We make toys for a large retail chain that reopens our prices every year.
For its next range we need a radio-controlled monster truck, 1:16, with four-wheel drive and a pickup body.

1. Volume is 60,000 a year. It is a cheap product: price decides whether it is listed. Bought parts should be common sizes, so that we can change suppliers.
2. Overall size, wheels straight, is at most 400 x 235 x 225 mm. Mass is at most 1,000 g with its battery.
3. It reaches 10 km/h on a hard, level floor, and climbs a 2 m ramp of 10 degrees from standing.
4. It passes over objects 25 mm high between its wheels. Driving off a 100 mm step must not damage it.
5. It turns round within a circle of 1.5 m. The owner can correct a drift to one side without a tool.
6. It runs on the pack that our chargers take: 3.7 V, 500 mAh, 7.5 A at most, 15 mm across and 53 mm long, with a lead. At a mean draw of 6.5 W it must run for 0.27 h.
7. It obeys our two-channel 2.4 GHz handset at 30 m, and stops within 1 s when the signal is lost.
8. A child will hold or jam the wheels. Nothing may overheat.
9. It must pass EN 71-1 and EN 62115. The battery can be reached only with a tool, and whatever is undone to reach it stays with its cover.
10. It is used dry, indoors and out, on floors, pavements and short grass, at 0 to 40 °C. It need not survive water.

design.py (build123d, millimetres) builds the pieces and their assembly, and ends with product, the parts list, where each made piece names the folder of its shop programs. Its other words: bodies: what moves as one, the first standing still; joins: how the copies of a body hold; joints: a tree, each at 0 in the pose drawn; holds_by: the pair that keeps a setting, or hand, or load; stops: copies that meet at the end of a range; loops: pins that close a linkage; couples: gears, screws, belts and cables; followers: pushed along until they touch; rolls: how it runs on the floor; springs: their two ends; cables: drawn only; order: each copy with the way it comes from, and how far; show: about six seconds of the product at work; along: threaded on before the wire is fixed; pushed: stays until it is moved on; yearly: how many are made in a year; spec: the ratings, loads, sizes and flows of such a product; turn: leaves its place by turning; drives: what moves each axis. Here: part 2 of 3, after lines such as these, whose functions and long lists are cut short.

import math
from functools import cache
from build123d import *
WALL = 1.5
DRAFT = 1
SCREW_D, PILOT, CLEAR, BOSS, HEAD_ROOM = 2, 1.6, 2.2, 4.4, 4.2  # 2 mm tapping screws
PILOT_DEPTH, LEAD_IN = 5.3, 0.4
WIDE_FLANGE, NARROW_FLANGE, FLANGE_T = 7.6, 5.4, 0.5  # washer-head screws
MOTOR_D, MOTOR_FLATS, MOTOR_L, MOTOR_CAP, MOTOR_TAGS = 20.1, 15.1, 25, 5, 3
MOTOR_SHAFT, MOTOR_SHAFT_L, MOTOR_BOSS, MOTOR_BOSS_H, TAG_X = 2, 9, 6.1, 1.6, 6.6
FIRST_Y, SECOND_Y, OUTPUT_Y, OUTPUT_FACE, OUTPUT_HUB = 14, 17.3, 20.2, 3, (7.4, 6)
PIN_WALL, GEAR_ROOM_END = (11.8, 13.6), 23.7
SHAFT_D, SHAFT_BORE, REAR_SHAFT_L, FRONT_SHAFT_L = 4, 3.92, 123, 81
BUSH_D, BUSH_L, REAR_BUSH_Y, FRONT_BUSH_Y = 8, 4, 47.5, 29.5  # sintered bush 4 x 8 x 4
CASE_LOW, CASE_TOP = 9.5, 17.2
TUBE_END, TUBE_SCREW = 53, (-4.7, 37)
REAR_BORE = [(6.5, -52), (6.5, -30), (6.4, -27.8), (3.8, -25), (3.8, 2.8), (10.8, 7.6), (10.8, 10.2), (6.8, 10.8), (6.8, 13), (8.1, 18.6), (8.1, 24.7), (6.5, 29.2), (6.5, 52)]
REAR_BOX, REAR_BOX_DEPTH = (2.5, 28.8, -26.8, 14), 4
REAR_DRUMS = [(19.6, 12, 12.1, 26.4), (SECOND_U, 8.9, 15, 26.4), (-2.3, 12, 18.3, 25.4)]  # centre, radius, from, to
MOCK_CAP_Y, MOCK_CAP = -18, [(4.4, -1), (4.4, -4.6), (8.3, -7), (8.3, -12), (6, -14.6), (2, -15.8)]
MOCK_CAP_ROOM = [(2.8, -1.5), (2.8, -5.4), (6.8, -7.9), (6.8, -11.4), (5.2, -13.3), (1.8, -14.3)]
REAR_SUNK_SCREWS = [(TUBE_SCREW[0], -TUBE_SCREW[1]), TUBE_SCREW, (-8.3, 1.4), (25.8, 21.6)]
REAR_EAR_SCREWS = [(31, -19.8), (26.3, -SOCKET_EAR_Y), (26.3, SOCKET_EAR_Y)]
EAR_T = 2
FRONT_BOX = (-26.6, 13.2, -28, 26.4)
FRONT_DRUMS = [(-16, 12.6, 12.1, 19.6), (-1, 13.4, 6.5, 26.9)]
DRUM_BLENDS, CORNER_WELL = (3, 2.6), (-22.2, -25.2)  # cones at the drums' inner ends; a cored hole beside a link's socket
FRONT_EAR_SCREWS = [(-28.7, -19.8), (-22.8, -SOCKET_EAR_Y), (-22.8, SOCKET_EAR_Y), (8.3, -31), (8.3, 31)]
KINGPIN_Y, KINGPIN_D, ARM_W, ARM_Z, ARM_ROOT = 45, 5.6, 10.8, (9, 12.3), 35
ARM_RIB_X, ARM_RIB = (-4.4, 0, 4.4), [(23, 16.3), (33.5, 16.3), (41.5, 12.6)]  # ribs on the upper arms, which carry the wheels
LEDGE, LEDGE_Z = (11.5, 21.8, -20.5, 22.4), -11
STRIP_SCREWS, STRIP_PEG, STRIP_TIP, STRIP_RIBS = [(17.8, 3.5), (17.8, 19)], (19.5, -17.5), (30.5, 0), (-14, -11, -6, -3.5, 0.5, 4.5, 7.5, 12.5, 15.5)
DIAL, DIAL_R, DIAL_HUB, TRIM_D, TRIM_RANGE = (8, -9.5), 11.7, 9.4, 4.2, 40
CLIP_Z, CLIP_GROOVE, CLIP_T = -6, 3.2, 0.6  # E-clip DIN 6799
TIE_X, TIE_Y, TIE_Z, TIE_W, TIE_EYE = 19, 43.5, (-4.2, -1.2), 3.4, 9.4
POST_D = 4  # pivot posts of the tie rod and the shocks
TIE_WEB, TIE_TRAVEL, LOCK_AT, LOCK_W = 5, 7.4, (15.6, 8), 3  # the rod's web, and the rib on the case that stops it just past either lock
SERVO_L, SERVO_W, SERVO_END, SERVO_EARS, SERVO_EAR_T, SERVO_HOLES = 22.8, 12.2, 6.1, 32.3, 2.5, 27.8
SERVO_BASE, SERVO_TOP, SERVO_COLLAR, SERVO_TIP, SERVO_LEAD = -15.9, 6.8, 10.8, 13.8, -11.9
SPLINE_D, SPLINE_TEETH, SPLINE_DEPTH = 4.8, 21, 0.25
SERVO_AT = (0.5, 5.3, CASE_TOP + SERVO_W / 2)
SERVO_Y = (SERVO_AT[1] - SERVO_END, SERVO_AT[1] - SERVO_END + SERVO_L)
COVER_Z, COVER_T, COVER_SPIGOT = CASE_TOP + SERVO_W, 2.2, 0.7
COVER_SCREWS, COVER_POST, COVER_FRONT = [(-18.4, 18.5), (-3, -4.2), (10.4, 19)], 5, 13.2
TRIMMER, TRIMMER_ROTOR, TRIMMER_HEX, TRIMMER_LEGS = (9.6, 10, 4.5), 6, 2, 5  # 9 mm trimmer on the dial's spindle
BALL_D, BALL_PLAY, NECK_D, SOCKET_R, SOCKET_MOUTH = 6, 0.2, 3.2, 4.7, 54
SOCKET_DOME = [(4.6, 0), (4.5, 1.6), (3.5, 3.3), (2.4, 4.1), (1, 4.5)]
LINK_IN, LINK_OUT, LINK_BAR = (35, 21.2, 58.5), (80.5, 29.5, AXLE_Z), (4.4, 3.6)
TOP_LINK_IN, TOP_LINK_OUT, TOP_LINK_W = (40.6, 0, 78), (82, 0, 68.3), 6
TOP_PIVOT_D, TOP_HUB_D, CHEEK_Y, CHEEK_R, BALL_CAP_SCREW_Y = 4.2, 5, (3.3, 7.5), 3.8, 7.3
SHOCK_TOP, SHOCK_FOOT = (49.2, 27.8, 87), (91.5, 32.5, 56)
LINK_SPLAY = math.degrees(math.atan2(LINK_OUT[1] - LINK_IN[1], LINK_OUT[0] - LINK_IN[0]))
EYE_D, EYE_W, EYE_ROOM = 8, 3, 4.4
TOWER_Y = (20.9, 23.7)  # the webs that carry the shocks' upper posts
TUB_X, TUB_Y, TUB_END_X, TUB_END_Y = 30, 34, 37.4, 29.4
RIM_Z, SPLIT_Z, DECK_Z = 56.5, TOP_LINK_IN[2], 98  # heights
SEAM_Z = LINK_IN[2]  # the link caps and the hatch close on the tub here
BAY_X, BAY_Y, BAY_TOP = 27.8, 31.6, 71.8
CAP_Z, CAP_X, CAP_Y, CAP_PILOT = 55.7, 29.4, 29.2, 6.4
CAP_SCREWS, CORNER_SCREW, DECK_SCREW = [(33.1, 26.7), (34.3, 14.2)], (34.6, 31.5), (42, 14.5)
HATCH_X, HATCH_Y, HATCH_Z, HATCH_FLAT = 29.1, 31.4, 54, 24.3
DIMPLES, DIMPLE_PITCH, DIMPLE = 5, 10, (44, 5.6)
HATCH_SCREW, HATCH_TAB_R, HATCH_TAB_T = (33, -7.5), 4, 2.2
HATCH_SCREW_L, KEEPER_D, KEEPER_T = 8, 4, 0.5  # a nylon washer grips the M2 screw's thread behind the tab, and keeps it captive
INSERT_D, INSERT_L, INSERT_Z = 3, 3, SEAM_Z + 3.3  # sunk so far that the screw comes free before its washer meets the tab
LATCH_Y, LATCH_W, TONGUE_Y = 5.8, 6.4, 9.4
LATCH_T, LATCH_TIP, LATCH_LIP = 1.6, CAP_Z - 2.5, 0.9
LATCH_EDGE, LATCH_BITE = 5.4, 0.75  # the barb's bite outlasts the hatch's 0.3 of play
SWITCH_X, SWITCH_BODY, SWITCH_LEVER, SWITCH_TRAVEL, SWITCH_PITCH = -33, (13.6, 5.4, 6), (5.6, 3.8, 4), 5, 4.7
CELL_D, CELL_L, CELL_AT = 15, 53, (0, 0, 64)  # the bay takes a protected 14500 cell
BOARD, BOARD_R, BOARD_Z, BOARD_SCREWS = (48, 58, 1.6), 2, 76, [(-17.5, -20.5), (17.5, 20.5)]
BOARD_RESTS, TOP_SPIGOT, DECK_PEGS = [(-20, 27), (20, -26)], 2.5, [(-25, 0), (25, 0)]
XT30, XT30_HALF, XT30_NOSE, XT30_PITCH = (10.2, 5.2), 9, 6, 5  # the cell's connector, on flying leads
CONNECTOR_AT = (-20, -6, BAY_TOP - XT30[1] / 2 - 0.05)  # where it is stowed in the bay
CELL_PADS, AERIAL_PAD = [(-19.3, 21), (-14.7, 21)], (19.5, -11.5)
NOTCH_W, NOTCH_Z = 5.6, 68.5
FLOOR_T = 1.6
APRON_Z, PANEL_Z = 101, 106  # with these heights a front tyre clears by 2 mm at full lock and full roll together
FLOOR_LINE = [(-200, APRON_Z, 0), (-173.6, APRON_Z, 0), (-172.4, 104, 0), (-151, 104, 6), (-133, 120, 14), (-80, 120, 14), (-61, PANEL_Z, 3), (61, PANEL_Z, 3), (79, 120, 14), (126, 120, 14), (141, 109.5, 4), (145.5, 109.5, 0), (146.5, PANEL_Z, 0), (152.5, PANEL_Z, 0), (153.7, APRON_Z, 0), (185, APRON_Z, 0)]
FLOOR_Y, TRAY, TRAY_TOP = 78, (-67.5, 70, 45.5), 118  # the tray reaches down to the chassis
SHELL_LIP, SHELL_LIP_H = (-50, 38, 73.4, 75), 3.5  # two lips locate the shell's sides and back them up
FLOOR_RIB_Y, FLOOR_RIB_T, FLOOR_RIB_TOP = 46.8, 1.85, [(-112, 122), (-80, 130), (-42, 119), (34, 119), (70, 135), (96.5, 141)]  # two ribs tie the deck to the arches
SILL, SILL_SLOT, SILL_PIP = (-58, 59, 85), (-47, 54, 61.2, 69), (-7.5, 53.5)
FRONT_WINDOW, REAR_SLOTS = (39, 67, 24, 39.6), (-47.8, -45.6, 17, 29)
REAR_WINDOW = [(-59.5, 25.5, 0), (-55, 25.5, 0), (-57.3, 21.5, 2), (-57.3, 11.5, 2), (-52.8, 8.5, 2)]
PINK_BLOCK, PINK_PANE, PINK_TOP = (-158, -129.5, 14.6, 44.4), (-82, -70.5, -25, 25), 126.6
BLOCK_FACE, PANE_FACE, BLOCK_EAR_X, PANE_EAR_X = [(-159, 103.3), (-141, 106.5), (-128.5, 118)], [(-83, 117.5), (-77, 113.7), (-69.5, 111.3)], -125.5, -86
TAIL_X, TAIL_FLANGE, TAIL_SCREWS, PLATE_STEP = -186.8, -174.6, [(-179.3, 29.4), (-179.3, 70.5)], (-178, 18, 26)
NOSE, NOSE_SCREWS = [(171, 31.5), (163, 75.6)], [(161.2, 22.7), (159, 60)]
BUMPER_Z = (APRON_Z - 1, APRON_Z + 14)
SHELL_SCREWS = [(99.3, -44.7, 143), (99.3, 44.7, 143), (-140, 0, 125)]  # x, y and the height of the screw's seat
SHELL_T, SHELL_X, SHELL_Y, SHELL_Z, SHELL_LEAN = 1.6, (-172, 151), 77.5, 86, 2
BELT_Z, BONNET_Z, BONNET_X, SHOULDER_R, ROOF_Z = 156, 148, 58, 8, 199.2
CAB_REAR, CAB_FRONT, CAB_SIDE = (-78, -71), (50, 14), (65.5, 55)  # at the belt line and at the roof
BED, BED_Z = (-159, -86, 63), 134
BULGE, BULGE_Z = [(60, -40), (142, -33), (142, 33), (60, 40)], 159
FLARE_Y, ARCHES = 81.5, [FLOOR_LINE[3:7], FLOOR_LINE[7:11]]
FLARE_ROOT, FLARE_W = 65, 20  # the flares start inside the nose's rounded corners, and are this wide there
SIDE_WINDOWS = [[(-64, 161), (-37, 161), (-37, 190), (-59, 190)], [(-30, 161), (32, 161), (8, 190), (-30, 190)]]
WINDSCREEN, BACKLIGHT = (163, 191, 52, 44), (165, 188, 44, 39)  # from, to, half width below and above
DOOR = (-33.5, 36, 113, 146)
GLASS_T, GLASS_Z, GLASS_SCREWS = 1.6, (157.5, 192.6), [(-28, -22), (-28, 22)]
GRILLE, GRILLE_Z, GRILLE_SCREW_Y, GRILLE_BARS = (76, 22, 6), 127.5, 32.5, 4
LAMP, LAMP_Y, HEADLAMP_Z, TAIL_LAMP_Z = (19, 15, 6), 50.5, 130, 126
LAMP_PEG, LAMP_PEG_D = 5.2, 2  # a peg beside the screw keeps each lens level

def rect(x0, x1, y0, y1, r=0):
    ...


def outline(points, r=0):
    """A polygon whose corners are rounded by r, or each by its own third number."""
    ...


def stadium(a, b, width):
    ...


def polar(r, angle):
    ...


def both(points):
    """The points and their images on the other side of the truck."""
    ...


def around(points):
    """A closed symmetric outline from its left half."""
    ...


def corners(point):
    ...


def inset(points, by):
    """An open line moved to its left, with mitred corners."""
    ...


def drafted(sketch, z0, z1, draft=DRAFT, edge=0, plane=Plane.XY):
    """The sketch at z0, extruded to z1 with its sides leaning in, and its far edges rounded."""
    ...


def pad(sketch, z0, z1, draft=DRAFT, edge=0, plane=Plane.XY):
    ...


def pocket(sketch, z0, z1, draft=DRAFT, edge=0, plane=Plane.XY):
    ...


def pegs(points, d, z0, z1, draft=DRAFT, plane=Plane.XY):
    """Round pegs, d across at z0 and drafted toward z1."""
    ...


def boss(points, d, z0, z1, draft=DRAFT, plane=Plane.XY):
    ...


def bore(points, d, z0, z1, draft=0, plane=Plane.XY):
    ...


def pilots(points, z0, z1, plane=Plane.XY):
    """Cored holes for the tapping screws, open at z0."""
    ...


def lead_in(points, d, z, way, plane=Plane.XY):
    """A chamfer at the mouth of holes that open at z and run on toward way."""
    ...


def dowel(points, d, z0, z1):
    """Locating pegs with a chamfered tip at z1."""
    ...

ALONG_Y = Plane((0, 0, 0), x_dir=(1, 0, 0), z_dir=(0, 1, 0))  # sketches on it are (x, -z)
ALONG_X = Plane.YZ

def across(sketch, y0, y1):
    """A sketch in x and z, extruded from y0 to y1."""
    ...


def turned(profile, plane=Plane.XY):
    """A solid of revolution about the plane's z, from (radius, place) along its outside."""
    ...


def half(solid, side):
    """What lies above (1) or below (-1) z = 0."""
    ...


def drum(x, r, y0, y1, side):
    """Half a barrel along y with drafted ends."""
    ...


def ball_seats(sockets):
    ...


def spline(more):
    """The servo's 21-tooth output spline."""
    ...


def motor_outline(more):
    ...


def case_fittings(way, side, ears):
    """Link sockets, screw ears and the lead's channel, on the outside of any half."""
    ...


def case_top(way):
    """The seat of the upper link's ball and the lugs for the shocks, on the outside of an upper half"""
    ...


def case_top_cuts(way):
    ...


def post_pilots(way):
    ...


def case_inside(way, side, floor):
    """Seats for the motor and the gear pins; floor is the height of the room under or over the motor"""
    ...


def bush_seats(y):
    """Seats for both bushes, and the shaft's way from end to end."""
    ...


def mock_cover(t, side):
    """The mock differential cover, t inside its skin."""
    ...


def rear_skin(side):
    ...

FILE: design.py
def rear_case(side):
    skin = rear_skin(side)
    x0, x1, y0, _ = REAR_BOX
    floor = CASE_TOP - WALL if side > 0 else WALL - REAR_BOX_DEPTH
    with BuildPart() as room:
        add(turned(REAR_BORE, ALONG_Y) & drafted(rect(-15, 15, WALL - TUBE_END, TUBE_END - WALL), 0, side * 15))
        add(half(turned(MOCK_CAP_ROOM, ALONG_X), side).moved(Location((0, MOCK_CAP_Y, 0))))
        add(mock_cover(WALL, side))
        drums = [(x, r - WALL, max(a + WALL, PIN_WALL[1]), GEAR_ROOM_END) for x, r, a, _ in REAR_DRUMS]
        add(drum(*drums[2], side))
        if side < 0:
            add(drafted(rect(x0 + 1, x1 - WALL, y0 + WALL, PIN_WALL[0]), 0, floor) & across(outline([(x0, 1), (x0, -9), (x1 - 9.6, -9), (x1 + 0.4, 1)]), -40, 40))
            add([drum(*d, side) for d in drums[:2]])
        else:
            pad(rect(x0 + 1.1, x1 - WALL, y0 + WALL, PIN_WALL[0]), 0, CASE_LOW - WALL)
            pad(rect(x0 + 1.1, x1 - WALL, -23, PIN_WALL[0]), 0, floor)
            pad(rect(x0 + 1.1, sum(drums[0][:2]), PIN_WALL[1], GEAR_ROOM_END), 0, CASE_LOW - WALL)
            pad(rect(x0 + 1.1, x1 - WALL, PIN_WALL[1], 19.5), 0, floor)
        bore(REAR_SUNK_SCREWS, HEAD_ROOM + 2.2 if side < 0 else BOSS, 0, side * 14, -DRAFT)
        for s in (-1, 1):
            pocket(rect(-9, 9, s * (REAR_BUSH_Y - 1.3), s * (REAR_BUSH_Y + 2.2)), 0, side * 9, -DRAFT)
    with BuildPart() as case:
        add(skin)
        add(room.part, mode=Mode.SUBTRACT)
        case_inside(1, side, floor)
        bush_seats(REAR_BUSH_Y)
        if side < 0:
            bore(REAR_SUNK_SCREWS + REAR_EAR_SCREWS, CLEAR, 0, -EAR_T)
        else:
            pilots(REAR_SUNK_SCREWS + REAR_EAR_SCREWS, 0, PILOT_DEPTH - 0.6)
            add(post_pilots(1), mode=Mode.SUBTRACT)
    return case.part


@cache
def make_rear_lower_case():
    return rear_case(-1)


@cache
def make_rear_upper_case():
    return rear_case(1)


def kingpin_gap(s, side):
    """The room between the two arms, in which a knuckle swings."""
    return drafted(rect(-12, 12, s * ARM_ROOT, s * 60), 0, side * ARM_Z[0])


def steering_seats():
    """The servo's cradle, whose slots take its ears, the trimmer's fences and the cover's posts"""
    x, _, z = SERVO_AT
    for y, s in zip(SERVO_Y, (-1, 1)):
        for x0, x1 in ((x + SERVO_BASE + 1, x - 0.05), (x + SERVO_EAR_T + 0.05, x + SERVO_TOP)):
            pad(rect(x0, x1, y + s * 0.05, y + s * 1.65), CASE_TOP, z - 1.8, 2, LEAD_IN)
    for s in (-1, 1):
        y = DIAL[1] + s * (TRIMMER[1] / 2 + 0.1)
        pad(rect(DIAL[0] - 3, DIAL[0] + 3.5, y, y + s * 1.1), CASE_TOP, CASE_TOP + 1.5, 5)
    dowel(COVER_SCREWS, COVER_POST, CASE_TOP, COVER_Z + COVER_SPIGOT)
    pilots(COVER_SCREWS, COVER_Z + COVER_SPIGOT, CASE_TOP + 1.5)


@cache
def front_skin(side):
    x0, x1, y0, y1 = FRONT_BOX
    with BuildPart() as skin:
        pad(rect(*FRONT_BOX, 2), 0, side * CASE_LOW, edge=1.2)
        add(drum(*FRONT_DRUMS[0], side))
        for s in (-1, 1):
            pad(outline([(-ARM_W / 2, s * 25.5, 0), (ARM_W / 2, s * 25.5, 0), (ARM_W / 2, s * (KINGPIN_Y + ARM_W / 2), ARM_W / 2 - 0.1), (-ARM_W / 2, s * (KINGPIN_Y + ARM_W / 2), ARM_W / 2 - 0.1)]), 0, side * ARM_Z[1], 0.7)
        if side < 0:
            add(drum(*FRONT_DRUMS[1], side))
            for (x, r, y, _), run in zip(FRONT_DRUMS, DRUM_BLENDS):
                add(half(turned([(CASE_LOW - 0.4, y - run), (r - 0.05, y + 0.3)], ALONG_Y), side).moved(Location((x, 0, 0))))
            bore([CORNER_WELL], 3, -CASE_LOW - 1, -SOCKET_R, DRAFT)
            boss([(-1.2, DIAL[1])], BOSS, 0.5 - CASE_LOW, LEDGE_Z)  # the boss behind the dial's ring
            for x in ARM_RIB_X:  # gussets at the root of the arm
                add(across(outline([(x - 0.6, -9), (x + 0.6, -9), (x + 0.55, -12.2), (x - 0.55, -12.2)]), -26, -22) & drafted(outline([(-26.5, -9), (-26.5, -13), (-22, -9)]), -9, 9, 0, plane=ALONG_X))
            pad(rect(*LEDGE, 1), LEDGE_Z + WALL, LEDGE_Z)
            pad(rect(x1 - 1, x1 + 0.5, LEDGE[2] + 0.4, LEDGE[3] - 0.4), LEDGE_Z + WALL, 0)
            ring = lambda t: outline([(t, -30), (30, -30), (30, 10), (t, 10)])
            add(pegs([DIAL], 2 * DIAL_R, LEDGE_Z + WALL + 0.2, LEDGE_Z - 1.2)[0] & drafted(ring(0), 0, -20, 0))
            add(pegs([DIAL], 2 * DIAL_R - 2.8, LEDGE_Z - 1.3, LEDGE_Z)[0] & drafted(ring(1.4), 0, -20, 0), mode=Mode.SUBTRACT)
            for s in (-1, 1):  # the pointer's stops, tied to the ring
                pad(stadium(*[polar(r, s * (TRIM_RANGE + 12)) for r in (8.5, DIAL_R - 1)], 1.3).moved(Location(DIAL)), LEDGE_Z, LEDGE_Z - 1.6, 3)
                pad(stadium((0.8, s * 8.3), (0.9, s * (DIAL_R - 1)), 1.6).moved(Location(DIAL)), LEDGE_Z, LEDGE_Z - 0.9, 3)
            for k in range(-4, 5):  # ticks of the trim scale
                add(drafted(rect(7, 9.7, -0.25, 0.25), LEDGE_Z - 0.1, LEDGE_Z + 0.3, 8).rotate(Axis.Z, k * TRIM_RANGE / 4).moved(Location(DIAL)), mode=Mode.SUBTRACT)
        else:
            pad(rect(x0 - 0.5, x1 + 0.3, -24.5, 24.5, 2), 0, CASE_TOP, edge=0.6)
            pad(rect(x1 - 1, LOCK_AT[0], LOCK_AT[1] - LOCK_W / 2, LOCK_AT[1] + LOCK_W / 2), 0, TIE_WEB + 3, 0.6)  # the steering's stop
            for s in (-1, 1):
                rib = drafted(outline([(s * y, z) for y, z in (*ARM_RIB, (ARM_RIB[-1][0] + 0.1, ARM_Z[1] - 0.3), (26, ARM_Z[1] - 0.3), (26, CASE_LOW - 0.3), (ARM_RIB[0][0], CASE_LOW - 0.3))]), -9, 9, 0, plane=ALONG_X)
                add([rib & drafted(rect(x - 0.55, x + 0.55, -KINGPIN_Y, KINGPIN_Y), CASE_LOW - 0.5, CASE_TOP, 0.6) for x in ARM_RIB_X])
            case_top(-1)
        case_fittings(-1, side, FRONT_EAR_SCREWS)
        for s in (-1, 1):
            for x in (-2.3, 2.3):
                end = 39.8 if side < 0 else ARM_ROOT - 1.2  # the upper arm carries the wheel, and is solid
                pocket(rect(x - 1.7, x + 1.7, s * 29, s * end), side * ARM_Z[1], side * (ARM_Z[0] + WALL))
                pocket(rect(x - 1.6, x + 1.6, s * 29.1, s * (ARM_ROOT - 1.3)), side * (ARM_Z[0] + WALL), side * 5.4)
        if side > 0:
            case_top_cuts(-1)
            steering_seats()
        else:
            dowel([STRIP_PEG], CLEAR - 0.1, LEDGE_Z + WALL, LEDGE_Z + WALL + 1.4)
    return skin.part


def front_case(side):
    x0, x1, y0, _ = FRONT_BOX
    floor = CASE_TOP - WALL if side > 0 else WALL - CASE_LOW
    with BuildPart() as room:
        low = side * (CASE_LOW - WALL)
        pad(outline([(x0 + WALL, PIN_WALL[0]), (x0 + WALL, y0 + 5.5), (x0 + 6, y0 + 5.5), (x0 + 9, y0 + WALL), (x1 - WALL, y0 + WALL), (x1 - WALL, PIN_WALL[0])]), 0, low)
        pad(rect(x0 + 2.6, x1 - WALL, PIN_WALL[1], GEAR_ROOM_END), 0, low)
        x, r, _, end = FRONT_DRUMS[0]
        add(drum(x, r - WALL, PIN_WALL[1], end - WALL, side))
        if side < 0:
            x, r, start, _ = FRONT_DRUMS[1]
            add([drum(x, r - WALL, start + WALL, PIN_WALL[0], side), drum(x, r - WALL, PIN_WALL[1], GEAR_ROOM_END, side)])
            bore([DIAL], 6.6, low - 1, CLIP_Z - 0.05)
        else:
            pad(rect(x0 + 1, x1 - WALL, -23, PIN_WALL[0]), 0, floor)
            pad(rect(x0 + 1, x1 - WALL, PIN_WALL[1], 23), 0, floor)
        add([kingpin_gap(s, side) for s in (-1, 1)])
    with BuildPart() as case:
        add(front_skin(side))
        add(room.part, mode=Mode.SUBTRACT)
        add(turned([(OUTPUT_HUB[0] / 2 + 0.5, GEAR_ROOM_END - 1), (OUTPUT_HUB[0] / 2 + 0.5, 26.6), (SHAFT_D / 2, 26.9)], ALONG_Y), mode=Mode.SUBTRACT)
        case_inside(-1, side, floor)
        bush_seats(FRONT_BUSH_Y)
        bore(both([(0, KINGPIN_Y)]), KINGPIN_D + 0.18, side * ARM_Z[0], side * (ARM_Z[1] + 1), 0.6)
        lead_in(both([(0, KINGPIN_Y)]), KINGPIN_D + 0.18, side * ARM_Z[0], side)
        if side < 0:
            bore(FRONT_EAR_SCREWS, CLEAR, 0, -EAR_T)
            bore(STRIP_SCREWS, CLEAR, LEDGE_Z + WALL, LEDGE_Z - 2)
            bore([DIAL], TRIM_D + 0.22, CLIP_Z, LEDGE_Z - 1, 0.6)
        else:
            pilots(FRONT_EAR_SCREWS, 0, PILOT_DEPTH - 0.6)
            bore([DIAL], TRIM_D + 0.2, floor - 0.5, CASE_TOP)
            lead_in([DIAL], TRIM_D + 0.2, floor, 1)
            add(post_pilots(-1), mode=Mode.SUBTRACT)
    return case.part


@cache
def make_front_lower_case():
    return front_case(-1)


@cache
def make_front_upper_case():
    return front_case(1)


@cache
def make_nose_strip():
    """The bright ribbed guard ahead of the tie rod."""
    x, floor, (y0, y1) = LEDGE[1] + 0.2, LEDGE_Z + WALL, LEDGE[2:]
    slope = [(x, LEDGE_Z), (x + 1.2, LEDGE_Z), (STRIP_TIP[0], STRIP_TIP[1] - 1), STRIP_TIP, (STRIP_TIP[0] - 1.2, STRIP_TIP[1]), (x + 1.3, floor + 1.4)]
    with BuildPart() as strip:
        add(across(outline([*slope, (FRONT_BOX[1] + 1.6, floor + 1.4), (FRONT_BOX[1] + 1.6, floor), (x, floor)]), y0, y1))
        rib = outline([(x + 0.6, LEDGE_Z), (x + 1.9, LEDGE_Z), (STRIP_TIP[0] + 0.7, STRIP_TIP[1] - 1), (STRIP_TIP[0] - 0.6, STRIP_TIP[1] - 1)])
        add([across(rib, y - 1, y + 1) & drafted(rect(x, x + 12, y - 0.6, y + 0.6), STRIP_TIP[1], LEDGE_Z - 1, 0.6) for y in STRIP_RIBS])
        boss(STRIP_SCREWS, BOSS, floor, TIE_Z[0] - 0.5)
        pilots(STRIP_SCREWS, floor, TIE_Z[0])
        bore([STRIP_PEG], CLEAR, floor, floor + WALL)
    return strip.part


# Chassis

CHASSIS_SOCKETS = [((x, y, SEAM_Z), 90 - math.copysign(90 - math.copysign(LINK_SPLAY, y), x)) for x, y, _ in corners(LINK_IN)]


def cheeks(z):
    """The bearings of the upper links' trunnions, from the parting to z"""
    for x, y in corners((TOP_LINK_IN[0] + CHEEK_R, CHEEK_Y[1])):
        pad(rect(math.copysign(TUB_END_X - 1, x), x, math.copysign(CHEEK_Y[0], y), y), SPLIT_Z, z, edge=0.8)


def trunnion_seats():
    x = TOP_LINK_IN[0]
    bore([(-x, -SPLIT_Z), (x, -SPLIT_Z)], TOP_PIVOT_D + 0.16, -CHEEK_Y[1] - 0.5, CHEEK_Y[1] + 0.5, plane=ALONG_Y)


def switch_place(more):
    return rect(SWITCH_X - SWITCH_BODY[1] / 2 - more, SWITCH_X + SWITCH_BODY[1] / 2 + more, -SWITCH_BODY[0] / 2 - more, SWITCH_BODY[0] / 2 + more)


def latch_place(more):
    return rect(BAY_X - 0.5, HATCH_X + LATCH_EDGE + LATCH_BITE + 0.4 + more, LATCH_Y - LATCH_W / 2 - 0.5 - more, LATCH_Y + LATCH_W / 2 + 0.5 + more)


@cache
def tub_room():
    """What the upper half of the mould forms: the board's room and the two end wells."""
    with BuildPart() as room:
        pad(rect(-TUB_END_X + WALL, TUB_END_X - WALL, -TUB_END_Y + WALL, TUB_END_Y - WALL, 1.5), SPLIT_Z, SEAM_Z + WALL)
        pad(rect(-TUB_X + WALL, TUB_X - WALL, -TUB_Y + WALL, TUB_Y - WALL, 1), SPLIT_Z, BAY_TOP + WALL)
        boss([at for at, _ in CHASSIS_SOCKETS], 7, SPLIT_Z, SEAM_Z + 5.6)
        for s in (-1, 1):
            pad(rect(s * (TUB_END_X - 3), s * (TUB_END_X + 0.5), -NOTCH_W / 2, NOTCH_W / 2), SPLIT_Z, NOTCH_Z)  # the leads leave here
        pocket(rect(-BAY_X - WALL, BAY_X + WALL, -40, 40), SEAM_Z, BAY_TOP + WALL)
        pocket(rect(BAY_X, TUB_END_X, HATCH_SCREW[1] - 3.4, HATCH_SCREW[1] + 3.4), SEAM_Z, INSERT_Z + INSERT_L + 2)
        for x, y in [p for screw in CAP_SCREWS for p in corners(screw)]:
            pocket(rect(math.copysign(BAY_X, x), math.copysign(TUB_END_X, x), y - 2, y + 2), SEAM_Z, SEAM_Z + CAP_PILOT + 1)
        for (x, y, _), _ in CHASSIS_SOCKETS:
            pocket(rect(math.copysign(LINK_IN[0] - 4.6, x), math.copysign(LINK_IN[0] + 6, x), y - 5.5, y + 5.5), SEAM_Z, SEAM_Z + 4.6)
        pocket(switch_place(1.4), SEAM_Z, SEAM_Z + SWITCH_BODY[2] + 1.4)
        pocket(latch_place(1.3), SEAM_Z, NOTCH_Z - 0.3)
        bore(BOARD_SCREWS, BOSS + 0.2, BAY_TOP, BOARD_Z)
        bore(BOARD_RESTS, 2.6, BAY_TOP, BOARD_Z)
    return room.part


def tub_holes():
    """The openings to the bay and the switch, through which their leads pass with their plugs on"""
    (x0, y), (x1, _) = CELL_PADS
    x, w, d = (x0 + x1) / 2, XT30[0] / 2 + 0.7, XT30[1] / 2 + 0.7
    return [drafted(rect(x - w, x + w, y - d, y + d), BAY_TOP + WALL + 0.1, BAY_TOP - 0.1),
            drafted(rect(SWITCH_X - 2.5, SWITCH_X + 2.5, -SWITCH_PITCH - 1.1, SWITCH_PITCH + 1.1), SEAM_Z + SWITCH_BODY[2] + 1.5, SEAM_Z + SWITCH_BODY[2]),
            *pegs(BOARD_SCREWS, PILOT + 0.05, BOARD_Z, BAY_TOP - 1.4, 0.6)]


@cache
def make_chassis_tub():
    with BuildPart() as tub:
        pad(rect(-TUB_X, TUB_X, -TUB_Y, TUB_Y, 2), SPLIT_Z, RIM_Z)
        pad(rect(-TUB_END_X, TUB_END_X, -TUB_END_Y, TUB_END_Y, 3), SPLIT_Z, SEAM_Z)
        pad(rect(-TUB_END_X, TUB_END_X, -TUB_Y, TUB_Y, 2.6), SPLIT_Z, SPLIT_Z - WALL)
        boss([at for at, _ in CHASSIS_SOCKETS], 2 * SOCKET_R + 0.7, SPLIT_Z, SEAM_Z)
        cheeks(SPLIT_Z - CHEEK_R)
        add(tub_room(), mode=Mode.SUBTRACT)
        pocket(rect(-TUB_X - 1, TUB_X + 1, -BAY_Y - 0.05, BAY_Y + 0.05), RIM_Z, SEAM_Z)
        pocket(rect(-BAY_X, BAY_X, -BAY_Y, BAY_Y, 1), SEAM_Z, BAY_TOP)
        x, _, z = CELL_AT
        cell = pegs([(x, -z)], CELL_D + 0.3, -40, 40, 0, ALONG_Y)[0] + drafted(rect(x - CELL_D / 2 - 0.25, x + CELL_D / 2 + 0.25, -40, 40), z - 5, z + 0.3)
        for s in (-1, 1):  # cradles and end stops for the cell
            add(drafted(rect(x - CELL_D / 2 - 2, x + CELL_D / 2 + 2, s * 12 - 0.7, s * 12 + 0.7), BAY_TOP + 0.5, z - 3, 0.6) - cell)
            pad(rect(x + 4.3, x + 5.7, s * (CELL_L / 2 + 0.15), s * (BAY_Y + 0.5)), BAY_TOP + 0.5, z - 2, 0.6)
        x, y, _ = CONNECTOR_AT
        for s in (-1, 1):  # an open nest for the cell's connector
            side, end = x + s * (XT30[0] / 2 + 0.15), y + s * (XT30_HALF + 0.15)
            pad(rect(side, side + s * 1.3, y - 5, y + 5), BAY_TOP + 0.5, BAY_TOP - 3, 2)
            pad(rect(x - 1.2, x + 1.2, end, end + s * 1.3), BAY_TOP + 0.5, BAY_TOP - 3, 2)
        boss(BOARD_SCREWS, BOSS, BAY_TOP + 0.5, BAY_TOP - 2.4)
        pocket(switch_place(0.15), SEAM_Z, SEAM_Z + SWITCH_BODY[2] + 0.05)
        pocket(latch_place(0), SEAM_Z, NOTCH_Z - 1.6)
        add(tub_holes(), mode=Mode.SUBTRACT)
        ball_seats(CHASSIS_SOCKETS)
        pilots([p for screw in CAP_SCREWS for p in corners(screw)], SEAM_Z, SEAM_Z + CAP_PILOT)
        bore([HATCH_SCREW], KEEPER_D + 0.4, SEAM_Z, INSERT_Z, DRAFT)
        bore([HATCH_SCREW], INSERT_D, INSERT_Z, INSERT_Z + INSERT_L)
        bore([HATCH_SCREW], CLEAR, INSERT_Z + INSERT_L, INSERT_Z + INSERT_L + 0.8)
        bore(corners(CORNER_SCREW), CLEAR, SPLIT_Z - WALL, SPLIT_Z)
        trunnion_seats()
    return tub.part


def deck_posts():
    x, y, z = SHOCK_TOP
    profile = [(3.2, 22.6), (POST_D / 2 + 0.5, y - EYE_ROOM / 2), (POST_D / 2, y - EYE_ROOM / 2), (POST_D / 2 - 0.05, y + EYE_ROOM / 2)]
    return [turned([(r, math.copysign(v, s)) for r, v in profile], ALONG_Y).moved(Location((u, 0, z))) for u, s in corners((x, y))]


@cache
def deck_skin():
    with BuildPart() as skin:
        pad(rect(-TUB_END_X, TUB_END_X, -TUB_Y, TUB_Y, 2.6), SPLIT_Z, DECK_Z, edge=1)
        pad(rect(-SHOCK_TOP[0] - 4.4, SHOCK_TOP[0] + 4.4, -TOWER_Y[1], TOWER_Y[1]), SPLIT_Z, DECK_Z)
        add(deck_posts())
        dowel(DECK_PEGS, 3, DECK_Z, DECK_Z + FLOOR_T)  # they locate the floor
    return skin.part


@cache
def make_chassis_top():
    """Closes the board's room, traps the upper links, and carries the shocks and the floor."""
    roof = DECK_Z - WALL
    with BuildPart() as top:
        add(deck_skin())
        pocket(rect(-TUB_END_X + WALL, TUB_END_X - WALL, -TUB_Y + WALL, TUB_Y - WALL, 1), SPLIT_Z, roof)
        for s in (-1, 1):
            pocket(rect(s * (TUB_END_X - 0.2), s * 60, -TOWER_Y[0], TOWER_Y[0]), SPLIT_Z, roof)
            pocket(rect(s * (DECK_SCREW[0] + 3.2), s * 60, 0.01 - TOWER_Y[0], TOWER_Y[0] - 0.01), SPLIT_Z, DECK_Z + 1)
        for x, y in corners((TOP_LINK_IN[0] + CHEEK_R, CHEEK_Y[1])):
            pad(rect(math.copysign(TUB_END_X - 1, x), x, math.copysign(CHEEK_Y[0], y), y), SPLIT_Z + CHEEK_R, SPLIT_Z)
            pad(rect(math.copysign(TUB_END_X - 1, x), x + math.copysign(0.3, x), math.copysign(CHEEK_Y[0] - 0.2, y), y + math.copysign(0.2, y)), roof, SPLIT_Z + CHEEK_R)
        boss(corners(CORNER_SCREW), BOSS + 0.4, roof, SPLIT_Z)
        for x, y in corners((TUB_X - WALL - 0.1, TUB_Y - WALL - 0.1)):  # four ribs reach down into the corners of the tub's room
            u, v = math.copysign(1, x), math.copysign(1, y)
            pad(rect(x - 1.8 * u, x + 0.25 * u, y - 3.4 * v, y + 0.6 * v), roof, SPLIT_Z, 0.6)
            pad(outline([(x - 1.5 * u, y, 0), (x, y, 0.95), (x, y - 3.1 * v, 0), (x - 1.5 * u, y - 3.1 * v, 0)]), SPLIT_Z, SPLIT_Z - TOP_SPIGOT, 6)
        pilots(corners(CORNER_SCREW), SPLIT_Z, SPLIT_Z + CAP_PILOT)
        bore(corners(CORNER_SCREW), CLEAR, DECK_Z, SPLIT_Z + CAP_PILOT + WALL, 0.6)  # cored from above
        bore(corners(DECK_SCREW), CLEAR, roof, DECK_Z)
        for x, y in corners(SHOCK_TOP[:2]):
            pilots([(x, -SHOCK_TOP[2])], y + math.copysign(EYE_ROOM / 2, y), math.copysign(TOWER_Y[0] - 0.8, y), plane=ALONG_Y)
        trunnion_seats()
    return top.part


def link_cap(way):
    """The strip at one end of the hatch that traps two lower links; way is 1 at the front."""
    sockets = [(at, heading) for at, heading in CHASSIS_SOCKETS if at[0] * way > 0]
    screws = [(way * x, y) for x, y in both(CAP_SCREWS)]
    pad(outline([(way * x, y, r) for x, y, r in around([(CAP_X, CAP_Y, 0.5), (35.2, CAP_Y, 2), (TUB_END_X - 0.3, 24, 0)])]), SEAM_Z, CAP_Z)
    add([turned([(r, SEAM_Z - z) for r, z in SOCKET_DOME]).moved(Location((*at[:2], 0))) for at, _ in sockets])
    ball_seats(sockets)
    bore(screws, CLEAR, SEAM_Z, CAP_Z - 2)


@cache
def make_rear_link_cap():
    with BuildPart() as cap:
        link_cap(-1)
        w, run = SWITCH_LEVER[1] / 2 + 0.25, (SWITCH_LEVER[0] + SWITCH_TRAVEL) / 2 + 0.4
        pocket(rect(SWITCH_X - w, SWITCH_X + w, -run, run), SEAM_Z, CAP_Z, 0)
        for y in (-TONGUE_Y, TONGUE_Y):  # the hatch's tongues hook in here
            pocket(rect(-CAP_X + 1, -CAP_X - 2.2, y - 2.2, y + 2.2), SEAM_Z, SEAM_Z - 1.7)
    return cap.part


@cache
def make_front_link_cap():
    x, y = HATCH_SCREW
    with BuildPart() as cap:
        link_cap(1)
        boss([HATCH_SCREW], 2 * HATCH_TAB_R + 3.2, SEAM_Z, CAP_Z)
        pocket(rect(CAP_X - 4, CAP_X, -15, 0), SEAM_Z, CAP_Z, 0)
        pocket(stadium((x - 6, y), HATCH_SCREW, 2 * HATCH_TAB_R + 0.5), SEAM_Z, CAP_Z, 0)
        pocket(rect(CAP_X - 1, HATCH_X + LATCH_EDGE, LATCH_Y - LATCH_W / 2 - 0.5, LATCH_Y + LATCH_W / 2 + 0.5), SEAM_Z, CAP_Z, 0)
    return cap.part


def hatch_tray(t):
    """The hatch's tray with its sloping sides, t inside its skin."""
    top = SEAM_Z + t
    section = outline([(y, z) for z, y in around([(HATCH_Z + t, HATCH_FLAT - t / 5), (RIM_Z + 0.85 * t, HATCH_Y - t), (top, HATCH_Y - t)])])
    return drafted(section, -40, 40, 0, plane=ALONG_X) & drafted(rect(-HATCH_X + t, HATCH_X - t, -40, 40), top, HATCH_Z - 1)


def latch_section():
    """A U-spring with a barb that catches over the front link cap, and a lip by which a fingertip lifts the hatch."""
    x, top, t = HATCH_X, NOTCH_Z - 2.2, LATCH_T
    face, barb = x + LATCH_EDGE - 0.3, x + LATCH_EDGE + LATCH_BITE
    return outline([(x + 0.05 - t, SEAM_Z - 1), (x - 0.05, SEAM_Z - 1), (x + 0.1, top - t, 1.1), (face - 0.4 - t, top - t, 1.1), (face - t, LATCH_TIP),
                    (face + LATCH_LIP, LATCH_TIP), (face + LATCH_LIP, LATCH_TIP + 0.9), (face, LATCH_TIP + 1.2),
                    (face - 0.1, SEAM_Z + 0.1), (barb, SEAM_Z + 0.1), (barb, SEAM_Z + 0.5), (face - 0.25, SEAM_Z + 3), (face - 0.4, top, 1.1 + t), (x + 0.15 - t, top, 1.1 + t)])


@cache
def make_battery_hatch():
    with BuildPart() as hatch:
        add(hatch_tray(0))
        add(hatch_tray(WALL + 0.1), mode=Mode.SUBTRACT)
        for k in range(DIMPLES):
            y, run = (k - (DIMPLES - 1) / 2) * DIMPLE_PITCH, (DIMPLE[0] - DIMPLE[1]) / 2
            pocket(stadium((-run, y), (run, y), DIMPLE[1]), HATCH_Z, HATCH_Z + 0.55, 30)
        pad(stadium((HATCH_X + 2.6, HATCH_SCREW[1]), HATCH_SCREW, 2 * HATCH_TAB_R), SEAM_Z, SEAM_Z - HATCH_TAB_T)
        pad(rect(HATCH_X - 1, HATCH_SCREW[0] - 1, HATCH_SCREW[1] - HATCH_TAB_R, HATCH_SCREW[1] + HATCH_TAB_R), SEAM_Z, SEAM_Z - HATCH_TAB_T)
        bore([HATCH_SCREW], CLEAR, SEAM_Z, CAP_Z)
        for y in (-TONGUE_Y, TONGUE_Y):
            pad(rect(-HATCH_X + 1, -CAP_X - 1.8, y - 1.9, y + 1.9), SEAM_Z, SEAM_Z - 1.2)
        add(across(latch_section(), LATCH_Y - 5, LATCH_Y + 5) & drafted(rect(0, 50, LATCH_Y - LATCH_W / 2, LATCH_Y + LATCH_W / 2), LATCH_TIP, NOTCH_Z, 0.6))
        x, _, z = CELL_AT
        for y in (-12, 12):  # these hold the cell up
            pad(rect(x - 4, x + 4, y - 0.6, y + 0.6), HATCH_Z + 1, z - CELL_D / 2 - 0.05)
        x, y, z = CONNECTOR_AT
        pad(rect(x - 0.7, x + 0.7, y - 4, y + 4), HATCH_Z + 1, z - XT30[1] / 2 - 0.1, 0.6)  # keeps the connector in its nest
    return hatch.part


@cache
def make_receiver_board():
    with BuildPart() as board:
        extrude(rect(-BOARD[0] / 2, BOARD[0] / 2, -BOARD[1] / 2, BOARD[1] / 2, BOARD_R), BOARD[2])
        bore(BOARD_SCREWS, CLEAR, 0, BOARD[2])
    return board.part


# Floor and body


@cache
def over_line(t):
    """All that lies more than t above the floor's bent underside."""
    line = inset(FLOOR_LINE, t)
    return across(outline([*line, (line[-1][0], 260, 0), (line[0][0], 260, 0)]), -120, 120)


@cache
def over_floor(t):
    x0, x1, y = TRAY
    return over_line(t) + drafted(rect(x0 + t, x1 - t, t - y, y - t), TRAY_TOP, DECK_Z + t, 2)


def plate_step(more):
    x, inner, outer = PLATE_STEP
    return outline(around([(TAIL_X - 4, outer + 8 + more), (TAIL_X + 3, outer + 1.6 * more), (x + more, inner + 0.5 * more)]))


def floor_wells(more):
    """The towers under the shell's bosses, in which their screws sit."""
    return [p for x, y, z in SHELL_SCREWS for p in pegs([(x, y)], 5.2 + 2 * more + 2 * (z - 100) * math.tan(math.radians(DRAFT)), 100, z + more)]


PINK_EARS = both([(BLOCK_EAR_X, sum(PINK_BLOCK[2:]) / 2)]) + [(PANE_EAR_X, 0)]

@cache
def make_floor():
    t, low = FLOOR_T, PANEL_Z
    (tip_x, tip_y), (end_x, end_y) = NOSE
    with BuildPart() as floor:
        add(over_floor(0))
        add(over_floor(t), mode=Mode.SUBTRACT)
        plan = outline(around([(TAIL_X + 1.7, FLOOR_Y, 8.5), (140, FLOOR_Y, 0), (151, end_y - 1.7, 0), (end_x - 1.5, end_y - 1.7, 0), (tip_x - 1.7, tip_y - 0.2, 0)]))
        add(drafted(plan, 80, 130, 0), mode=Mode.INTERSECT)
        pocket(plate_step(0.2), APRON_Z - 5, APRON_Z + 5, 0)
        for s in (-1, 1):
            pad(rect(SILL[0], SILL[1], s * (FLOOR_Y - 1.2), s * SILL[2], 3), low + t, low - 0.8)
            pocket(rect(SILL[0] + 1.3, SILL[1] - 1.3, s * (FLOOR_Y + 0.1), s * (SILL[2] - 1.3), 1.8), low - 0.8, low)
            pad(rect(SILL[0] - 1, SILL[1] + 0.5, s * 74.2, s * 75.4), low + 0.5, low - 0.8)
            boss([(SILL_PIP[0], s * SILL_PIP[1])], 3, low, low - 0.5, 20)
            pocket(rect(*SILL_SLOT[:2], s * SILL_SLOT[2], s * SILL_SLOT[3]), low - 1, low + 2, 0)
            pad(rect(*SHELL_LIP[:2], s * SHELL_LIP[2], s * SHELL_LIP[3]), low + t, low + t + SHELL_LIP_H, 3)
            for x0, x1, y0, y1 in (FRONT_WINDOW, REAR_SLOTS):
                pocket(rect(x0, x1, s * y0, s * y1), DECK_Z, DECK_Z + t, 0)
            pocket(rect(*PINK_BLOCK[:2], s * PINK_BLOCK[2], s * PINK_BLOCK[3]), APRON_Z, PINK_TOP, 0)
        pocket(outline(around(REAR_WINDOW)), DECK_Z, DECK_Z + t, 0)
        pocket(rect(*PINK_PANE), low, PINK_TOP, 0)
        bore(DECK_PEGS, 3.1, DECK_Z, DECK_Z + t)
        add([tower & over_line(t / 2) for tower in floor_wells(t)])
        add(floor_wells(0), mode=Mode.SUBTRACT)
        for x, y, z in SHELL_SCREWS:
            bore([(x, y)], CLEAR, z, z + t)
        (x0, _), *_, (x1, top) = FLOOR_RIB_TOP
        side = across(outline([(x0 - 1, low), *FLOOR_RIB_TOP, (x1 + 0.5, low)]), -FLOOR_Y, FLOOR_Y) & over_line(0.75 * t)
        for y in (-FLOOR_RIB_Y, FLOOR_RIB_Y):
            add(drafted(rect(x0 - 2, x1 + 2, y - FLOOR_RIB_T / 2, y + FLOOR_RIB_T / 2), low + t / 2, top + 1, 0.6) & side)
        boss(corners(DECK_SCREW), BOSS + 0.2, DECK_Z + t, DECK_Z + PILOT_DEPTH + 1)
        pilots(corners(DECK_SCREW), DECK_Z, DECK_Z + PILOT_DEPTH)
        boss(PINK_EARS, BOSS + 0.2, PINK_TOP - 5.9, PINK_TOP)
        pilots(PINK_EARS, PINK_TOP, PINK_TOP - PILOT_DEPTH)
        bore(both(TAIL_SCREWS + NOSE_SCREWS), CLEAR, APRON_Z, APRON_Z + t)
    return floor.part


def pink_form(window, face, t):
    x0, x1, y0, y1 = window
    with BuildSketch() as side:
        with BuildLine():
            arc = ThreePointArc(*[(x - 0.7 * t * math.copysign(1, face[2][1] - face[0][1]), z + t) for x, z in face])
            Polyline(arc @ 1, ((arc @ 1).X, PINK_TOP + 5), ((arc @ 0).X, PINK_TOP + 5), arc @ 0)
        make_face()
    w = (y1 - y0) / 2 - t - 0.05
    return drafted(rect(x0 + t + 0.05, x1 - t - 0.05, -w, w), PINK_TOP + WALL, 90, 0.6) & across(side.sketch, -40, 40)


def pink_insert(window, face, ear_x):
    """A tinted cup that bulges through a window of the floor."""
    with BuildPart() as insert:
        add(pink_form(window, face, 0))
        root = window[0] + 0.6 if ear_x < window[0] else window[1] - 0.6
        pad(rect(root, ear_x + math.copysign(3, ear_x - root), -4, 4, 0.5), PINK_TOP + WALL, PINK_TOP)
        add(pink_form(window, face, 1.3), mode=Mode.SUBTRACT)
        bore([(ear_x, 0)], CLEAR, PINK_TOP, PINK_TOP + WALL)
    return insert.part


@cache
def make_pink_block():
    return pink_insert(PINK_BLOCK, BLOCK_FACE, BLOCK_EAR_X)


@cache
def make_pink_pane():
    return pink_insert(PINK_PANE, PANE_FACE, PANE_EAR_X)


def bumper_bosses(screws):
    seat = APRON_Z + FLOOR_T
    boss(both(screws), BOSS + 0.2, BUMPER_Z[1] - 1, seat, 0.6)
    pilots(both(screws), seat, BUMPER_Z[1] - 2)


def front_bumper_form(t):
    back = SHELL_X[1] + 1
    plan = inset([(back, 0), (back, NOSE[1][1]), NOSE[1], NOSE[0], (NOSE[0][0], 0)], -t)[1:-1]
    return drafted(outline(around([(x, y, max(r - t, 0)) for (x, y, _), r in zip(plan, (0, 2.2, 30))])), BUMPER_Z[0], BUMPER_Z[1] - t, edge=0)


@cache
def make_front_bumper():
    with BuildPart() as bumper:
        add(front_bumper_form(0))
        fillet(bumper.edges().group_by(Axis.Z)[-1], 1.5)
        add(front_bumper_form(WALL), mode=Mode.SUBTRACT)
        pocket(rect(SHELL_X[1], SHELL_X[1] + 4, -NOSE[1][1] + WALL - 0.01, NOSE[1][1] - WALL + 0.01), BUMPER_Z[0], PANEL_Z + FLOOR_T + 0.1)  # the floor passes here
        bumper_bosses(NOSE_SCREWS)
    return bumper.part


def rear_bumper_form(t):
    y = FLOOR_Y + 1.7 - t
    with BuildPart() as form:
        pad(outline(around([(TAIL_FLANGE - t, y, 0), (TAIL_X + t, y, 10.2 - t)])), BUMPER_Z[0], BUMPER_Z[1] - t, edge=0 if t else 1.2)
        if t:
            pocket(plate_step(0), BUMPER_Z[0], BUMPER_Z[1], -DRAFT)
        else:
            pad(outline(around([(TAIL_X + 2, 35), (TAIL_X - 1, 33), (TAIL_X - 1, 15), (TAIL_X - 1.9, 11)])), BUMPER_Z[0], BUMPER_Z[0] + WALL)
            pocket(plate_step(-1.2), BUMPER_Z[1], BUMPER_Z[0] + WALL)
    return form.part


@cache
def make_rear_bumper():
    with BuildPart() as bumper:
        add(rear_bumper_form(0))
        add(rear_bumper_form(WALL), mode=Mode.SUBTRACT)
        pocket(rect(TAIL_FLANGE - 2.5, TAIL_FLANGE + 1, -FLOOR_Y - 0.19, FLOOR_Y + 0.19), BUMPER_Z[0], APRON_Z + FLOOR_T + 0.1)
        for x, y in both(TAIL_SCREWS):  # webs tie the bosses to the wall
            pad(rect(x, TAIL_FLANGE - 0.9, y - 0.6, y + 0.6), BUMPER_Z[1] - 1, APRON_Z + FLOOR_T + 0.1, 0.6)
        bumper_bosses(TAIL_SCREWS)
    return bumper.part


def hull(t):
    """The body up to the belt line, t inside its skin."""
    (x0, x1), y = SHELL_X, SHELL_Y - t
    with BuildSketch() as side:
        with BuildLine():
            top = Line((x0 - 5, BELT_Z - t), (BONNET_X, BELT_Z - t))
            bonnet = TangentArc(top @ 1, (x1 + 5, BONNET_Z - t - 1), tangent=(1, 0))
            Polyline(bonnet @ 1, (x1 + 5, SHELL_Z), (x0 - 5, SHELL_Z), top @ 0)
        make_face()
    solid = (drafted(outline(around([(x0 + t, y, 13 - t), (x1 - t, y, 16 - t)])), SHELL_Z, BELT_Z + 5, SHELL_LEAN) & across(side.sketch, -90, 90)).solid()
    rim = [e for e in solid.edges() if e.bounding_box().min.Z > BONNET_Z - 5 and (abs(e.center().X - BONNET_X) > 0.1 or abs(e.center().Y) > 1)]
    return solid.fillet(SHOULDER_R - t, rim)


def cab(t, top=ROOF_Z, edge=6):
    low = BELT_Z - 14
    at = lambda ends, z, way: ends[0] + (ends[1] - ends[0]) * (z - BELT_Z) / (ROOF_Z - BELT_Z) - way * t * math.hypot(1, (ends[1] - ends[0]) / (ROOF_Z - BELT_Z))
    side = across(outline([(at(CAB_REAR, low, -1), low), (at(CAB_FRONT, low, 1), low), (at(CAB_FRONT, top, 1), top), (at(CAB_REAR, top, -1), top)]), -90, 90)
    front = drafted(outline([(s * at(CAB_SIDE, z, 1), z) for s, z in ((-1, low - 1), (1, low - 1), (1, top + 1), (-1, top + 1))]), -100, 100, 0, plane=ALONG_X)
    solid = (side & front).solid()
    solid = solid.fillet(11 - t, [e for e in solid.edges() if e.bounding_box().size.Z > 5])
    return solid.fillet(edge, solid.edges().group_by(Axis.Z)[-1])


def bed(t):
    x0, x1, y = BED
    return drafted(rect(x0 - t, x1 + t, -y - t, y + t, 5 + t), BELT_Z + 2, BED_Z - t, 2, 2 + t)


def bulge(t):
    plan = [(x - math.copysign(1.4 * t, x - 100), y - math.copysign(1.4 * t, y)) for x, y in BULGE]
    return drafted(outline(plan, 17 - 1.4 * t), BONNET_Z - 1, BULGE_Z - t, 45, 3 - t)


def flares(t):
    solids = []
    for arch in ARCHES:
        line = inset([(a[0] + (a[0] - b[0]) * (a[1] - 72) / (b[1] - a[1]), 72, 0) if a[1] < b[1] else a for a, b in zip(arch, (arch[1], arch[1], arch[2], arch[2]))], FLARE_W - 1.4 * t)
        solid = drafted(outline(line), -FLARE_ROOT, -FLARE_Y - 1, 45, plane=Plane.XZ) & drafted(rect(SHELL_X[0] + 2 + t, SHELL_X[1] - 1 - t, t - FLARE_Y, FLARE_Y - t, 16 - t), SHELL_Z, 150, SHELL_LEAN)
        solids += [solid, solid.mirror(Plane.XZ)]
    return solids


def end_face(way, y, z):
    """A place on the body's nose (1) or tail (-1), with z pointing out of it."""
    x = SHELL_X[way > 0] - way * (z - SHELL_Z) * math.tan(math.radians(SHELL_LEAN))
    out = polar(1, SHELL_LEAN)
    return Plane((x, y, z), x_dir=(0, way, 0), z_dir=(way * out[0], 0, out[1]))


LAMP_PLACES = {way: [end_face(way, s * LAMP_Y, z) for s in (-1, 1)] for way, z in ((1, HEADLAMP_Z), (-1, TAIL_LAMP_Z))}
TRIM_SCREWS = {1: LAMP_PLACES[1] + [end_face(1, s * GRILLE_SCREW_Y, GRILLE_Z) for s in (-1, 1)], -1: LAMP_PLACES[-1]}


def side_openings(s):
    return [drafted(outline(w, 3.5), -s * 45, -s * 110, -0.6, plane=Plane.XZ) for w in SIDE_WINDOWS]


def end_opening(way):
    z0, z1, below, above = WINDSCREEN if way > 0 else BACKLIGHT
    return drafted(outline([(-below, z0), (below, z0), (above, z1), (-above, z1)], 4), way * 10, way * 200, -0.6, plane=ALONG_X)


def trim_holes(way):
    spots = [p.origin for p in TRIM_SCREWS[way]] + [p.origin + p.x_dir * LAMP_PEG for p in LAMP_PLACES[way]]
    return [Solid.make_cylinder(CLEAR / 2 + 0.05, 30, Plane(at - Vector(way * 2.5, 0, 0), z_dir=(way, 0, 0))) for at in spots]


@cache
def shell_room():
    with BuildPart() as room:
        add([hull(SHELL_T), cab(SHELL_T, ROOF_Z - SHELL_T, 6 - SHELL_T), bulge(SHELL_T), *flares(SHELL_T)])
        add(bed(SHELL_T), mode=Mode.SUBTRACT)
    return room.part


@cache
def shell_skin():
    with BuildPart() as skin:
        add([hull(0), cab(0), bulge(0), *flares(0)])
        add(bed(0), mode=Mode.SUBTRACT)
        for y in (-24, -8, 8, 24):
            pad(stadium((CAB_REAR[1] + 16, y), (CAB_FRONT[1] - 18, y), 6), ROOF_Z - 0.2, ROOF_Z + 0.8, 40)
        for y in range(-50, 51, 20):
            pad(stadium((BED[0] + 10, y), (BED[1] - 10, y), 7), BED_Z - 0.2, BED_Z + 0.7, 40)
        x0, x1, z0, z1 = DOOR
        for s in (-1, 1):  # door seams and handles
            side = Plane((0, s * SHELL_Y, SHELL_Z), x_dir=(1, 0, 0), z_dir=(0, -math.cos(math.radians(SHELL_LEAN)), -s * math.sin(math.radians(SHELL_LEAN))))
            seam = lambda t: outline([(x0 + t, z0 - SHELL_Z + t), (x1 - 8 - t, z0 - SHELL_Z + t), (x1 + 6 - t, z0 - SHELL_Z + 24), (x1 + 6 - t, z1 - SHELL_Z - t), (x0 + t, z1 - SHELL_Z - t)], 4 - t)
            pocket(seam(0) - seam(1.1), -s * 0.1, s * 0.45, 0, plane=side)
            pad(stadium((x0 + 7, z1 - SHELL_Z - 7), (x0 + 16, z1 - SHELL_Z - 7), 3), s * 0.2, -s * 1.3, 10, plane=side)
    return skin.part


@cache
def make_body_shell():
    with BuildPart() as shell:
        add(shell_skin())
        add(shell_room(), mode=Mode.SUBTRACT)
        add(over_line(FLOOR_T), mode=Mode.INTERSECT)
        add([*side_openings(-1), *side_openings(1), *[end_opening(way) for way in (-1, 1)], *trim_holes(-1), *trim_holes(1)], mode=Mode.SUBTRACT)
        for x, y, z in SHELL_SCREWS:
            top = BELT_Z - 2 if x > 0 else BED_Z - 1
            boss([(x, y)], BOSS + 0.4, top, z + FLOOR_T)
            pilots([(x, y)], z + FLOOR_T, top - 0.6)
        boss(GLASS_SCREWS, BOSS + 0.2, ROOF_Z - 1, GLASS_Z[1])
        pilots(GLASS_SCREWS, GLASS_Z[1], GLASS_Z[1] + PILOT_DEPTH + 0.1)
    return shell.part


def glazing_form(t):
    return cab(SHELL_T + 0.15 + t, GLASS_Z[1] - t, 2.4 - t)


@cache
def make_glazing():
    with BuildPart() as glazing:
        add(glazing_form(0))
        add(glazing_form(GLASS_T), mode=Mode.SUBTRACT)
        pocket(rect(-99, 99, -99, 99), BELT_Z - 20, GLASS_Z[0], 0)
        x = GLASS_SCREWS[0][0]
        for x0, x1 in ((x - 36, x - 7), (x + 7, x + 36)):  # the roof hides these
            pocket(rect(x0, x1, -42, 42, 5), GLASS_Z[1] - 2, GLASS_Z[1] + 1, 0)
        bore(GLASS_SCREWS, CLEAR, GLASS_Z[1] - 2, GLASS_Z[1])
    return glazing.part


def facing(size, t):
    """A shallow cap on the nose or the tail, t inside its skin."""
    w, h, depth = size
    return drafted(rect(t - w / 2, w / 2 - t, t - h / 2, h / 2 - t, 4 - t), 0, depth - t, 5, 2 - t)


@cache
def make_grille():
    w, h, depth = GRILLE
    screws = [(-GRILLE_SCREW_Y, 0), (GRILLE_SCREW_Y, 0)]
    with BuildPart() as grille:
        add(facing(GRILLE, 0))
        add(facing(GRILLE, WALL), mode=Mode.SUBTRACT)
        for k in range(GRILLE_BARS):
            y = (k - (GRILLE_BARS - 1) / 2) * 4.4
            for s in (-1, 1):
                pocket(stadium((s * 2.6, y), (s * (GRILLE_SCREW_Y - 5.5), y), 2.4), depth - WALL - 0.1, depth + 0.1, 0)
        boss(screws, BOSS + 0.2, depth - 1, 0)
        pilots(screws, 0, depth - 1)
    return grille.part


@cache
def make_lamp():
    w, h, depth = LAMP
    with BuildPart() as lamp:
        add(facing(LAMP, 0))
        add(facing(LAMP, WALL), mode=Mode.SUBTRACT)
        for x in (-4.5, -1.5, 1.5, 4.5):
            pad(stadium((x, -3.4), (x, 3.4), 2.2), depth - 0.2, depth + 0.4, 40)
        boss([(0, 0)], BOSS + 0.2, depth - 1, 0)
        pilots([(0, 0)], 0, depth - 1)
        dowel([(LAMP_PEG, 0)], LAMP_PEG_D + 0.15, depth - 1, -SHELL_T - LEAD_IN)
    return lamp.part


# Bought parts


def cross_recess(top, across_, depth):
    for angle in (0, 90):
        add(drafted(rect(-across_ / 2, across_ / 2, -0.25, 0.25), top + 0.01, top - depth, 0).rotate(Axis.Z, angle) & pegs([(0, 0)], across_, top + 0.01, top - depth, 30)[0], mode=Mode.SUBTRACT)


@cache
def make_tapping_screw(length, d=SCREW_D, flange=0):
    """Pan head with a cross recess, or the same on a flange."""
    r, h = 0.95 * d, 0.83 * d
    head = [(r, 0), (r, 0.55 * h), (0.68 * r, h)] if not flange else [(flange / 2, 0), (flange / 2, FLANGE_T), (r, FLANGE_T), (r, 0.7 * h), (0.68 * r, h)]
    with BuildPart() as screw:
        add(turned([(0.1 * d, -length), (d / 2, 0.8 * d - length), (d / 2, 0), *head]))
        cross_recess(h, 1.1 * d, 0.5 * d)
    return screw.part


@cache
def make_machine_screw(length):
    """M2, with the pan head of ISO 7045."""
    r = SCREW_D / 2
    with BuildPart() as screw:
        add(turned([(r - 0.2, -length), (r, 0.2 - length), (r, 0), (SCREW_D, 0), (SCREW_D, 0.7), (1.2, 1.6)]))
        cross_recess(1.6, 2.2, 1)
    return screw.part


@cache
def make_retaining_washer():
    with BuildPart() as washer:
        boss([(0, 0)], KEEPER_D, 0, KEEPER_T, 0)
        bore([(0, 0)], SCREW_D, 0, KEEPER_T)
    return washer.part


@cache
def make_insert():
    with BuildPart() as insert:
        boss([(0, 0)], INSERT_D, 0, -INSERT_L, 0)
        bore([(0, 0)], SCREW_D, 0, -INSERT_L)
    return insert.part


@cache
def make_pin(d, length):
    with BuildPart() as pin:
        boss([(0, 0)], d, 0, length, 0)
        chamfer(pin.edges().filter_by(GeomType.CIRCLE), 0.1 * d)
    return pin.part


@cache
def make_bush():
    with BuildPart() as bush:
        boss([(0, 0)], BUSH_D, 0, BUSH_L, 0)
        bore([(0, 0)], SHAFT_D + 0.03, 0, BUSH_L)
        chamfer(bush.edges().filter_by(GeomType.CIRCLE), 0.2)
    return bush.part


@cache
def make_wave_washer():
    with BuildPart() as washer:
        boss([(0, 0)], 9, 0, 0.5, 0)
        bore([(0, 0)], 4.3, 0, 0.5)
    return washer.part


@cache
def make_e_clip():
    with BuildPart() as clip:
        boss([(0, 0)], 7, 0, CLIP_T, 0)
        bore([(0, 0)], CLIP_GROOVE, 0, CLIP_T)
        pocket(rect(0, 5, -1.35, 1.35), 0, CLIP_T, 0)
    return clip.part


@cache
def make_motor():
    """130 size: the can's front lies on z = 0, its flats face y."""
    with BuildPart() as motor:
        pad(motor_outline(0), 0, MOTOR_CAP - MOTOR_L, 0)
        fillet(motor.edges().group_by(Axis.Z)[-1], 0.9)
        pad(motor_outline(-0.5), MOTOR_CAP - MOTOR_L, -MOTOR_L, 0)
        boss([(0, 0)], MOTOR_BOSS, -MOTOR_L - MOTOR_TAGS / 2, MOTOR_BOSS_H, 0)
        bore([(0, 0)], MOTOR_SHAFT + 0.04, -MOTOR_L, MOTOR_BOSS_H)
        for x in (-TAG_X, TAG_X):
            pad(rect(x - 0.2, x + 0.2, -1, 1), -MOTOR_L, -MOTOR_L - MOTOR_TAGS, 0)
    return motor.part


@cache
def make_motor_shaft():
    with BuildPart() as shaft:
        boss([(0, 0)], MOTOR_SHAFT, 0.05 - MOTOR_L, MOTOR_SHAFT_L, 0)
        boss([(0, 0)], MOTOR_SHAFT + 0.02, MOTOR_BOSS_H + 1, MOTOR_SHAFT_L - 0.3, 0)  # knurl
        chamfer(shaft.edges().group_by(Axis.Z)[-1], 0.2)
    return shaft.part


@cache
def make_servo():
    """Its output's axis is z, and the end with the lead lies toward -x."""
    w, middle = SERVO_W / 2, SERVO_L / 2 - SERVO_END
    with BuildPart() as servo:
        pad(rect(-SERVO_END, SERVO_L - SERVO_END, -w, w, 0.6), SERVO_BASE, SERVO_TOP, 0)
        pad(rect(middle - SERVO_EARS / 2, middle + SERVO_EARS / 2, -w, w, 1), 0, SERVO_EAR_T, 0)
        bore([(middle + s * SERVO_HOLES / 2, 0) for s in (-1, 1)], SCREW_D, 0, SERVO_EAR_T)
        boss([(0, 0)], SERVO_W - 0.6, SERVO_TOP, SERVO_COLLAR, 0)
        boss([(w + 0.5, 0)], 5.6, SERVO_TOP, SERVO_COLLAR, 0)
        bore([(0, 0)], SPLINE_D + 0.1, SERVO_COLLAR, SERVO_COLLAR - 2)
    return servo.part


@cache
def make_servo_output():
    with BuildPart() as output:
        boss([(0, 0)], SPLINE_D, SERVO_COLLAR - 2, SERVO_COLLAR + 0.4, 0)
        pad(spline(0), SERVO_COLLAR + 0.4, SERVO_TIP, 0)
        bore([(0, 0)], SCREW_D, SERVO_TIP, SERVO_COLLAR - 1.4)
    return output.part
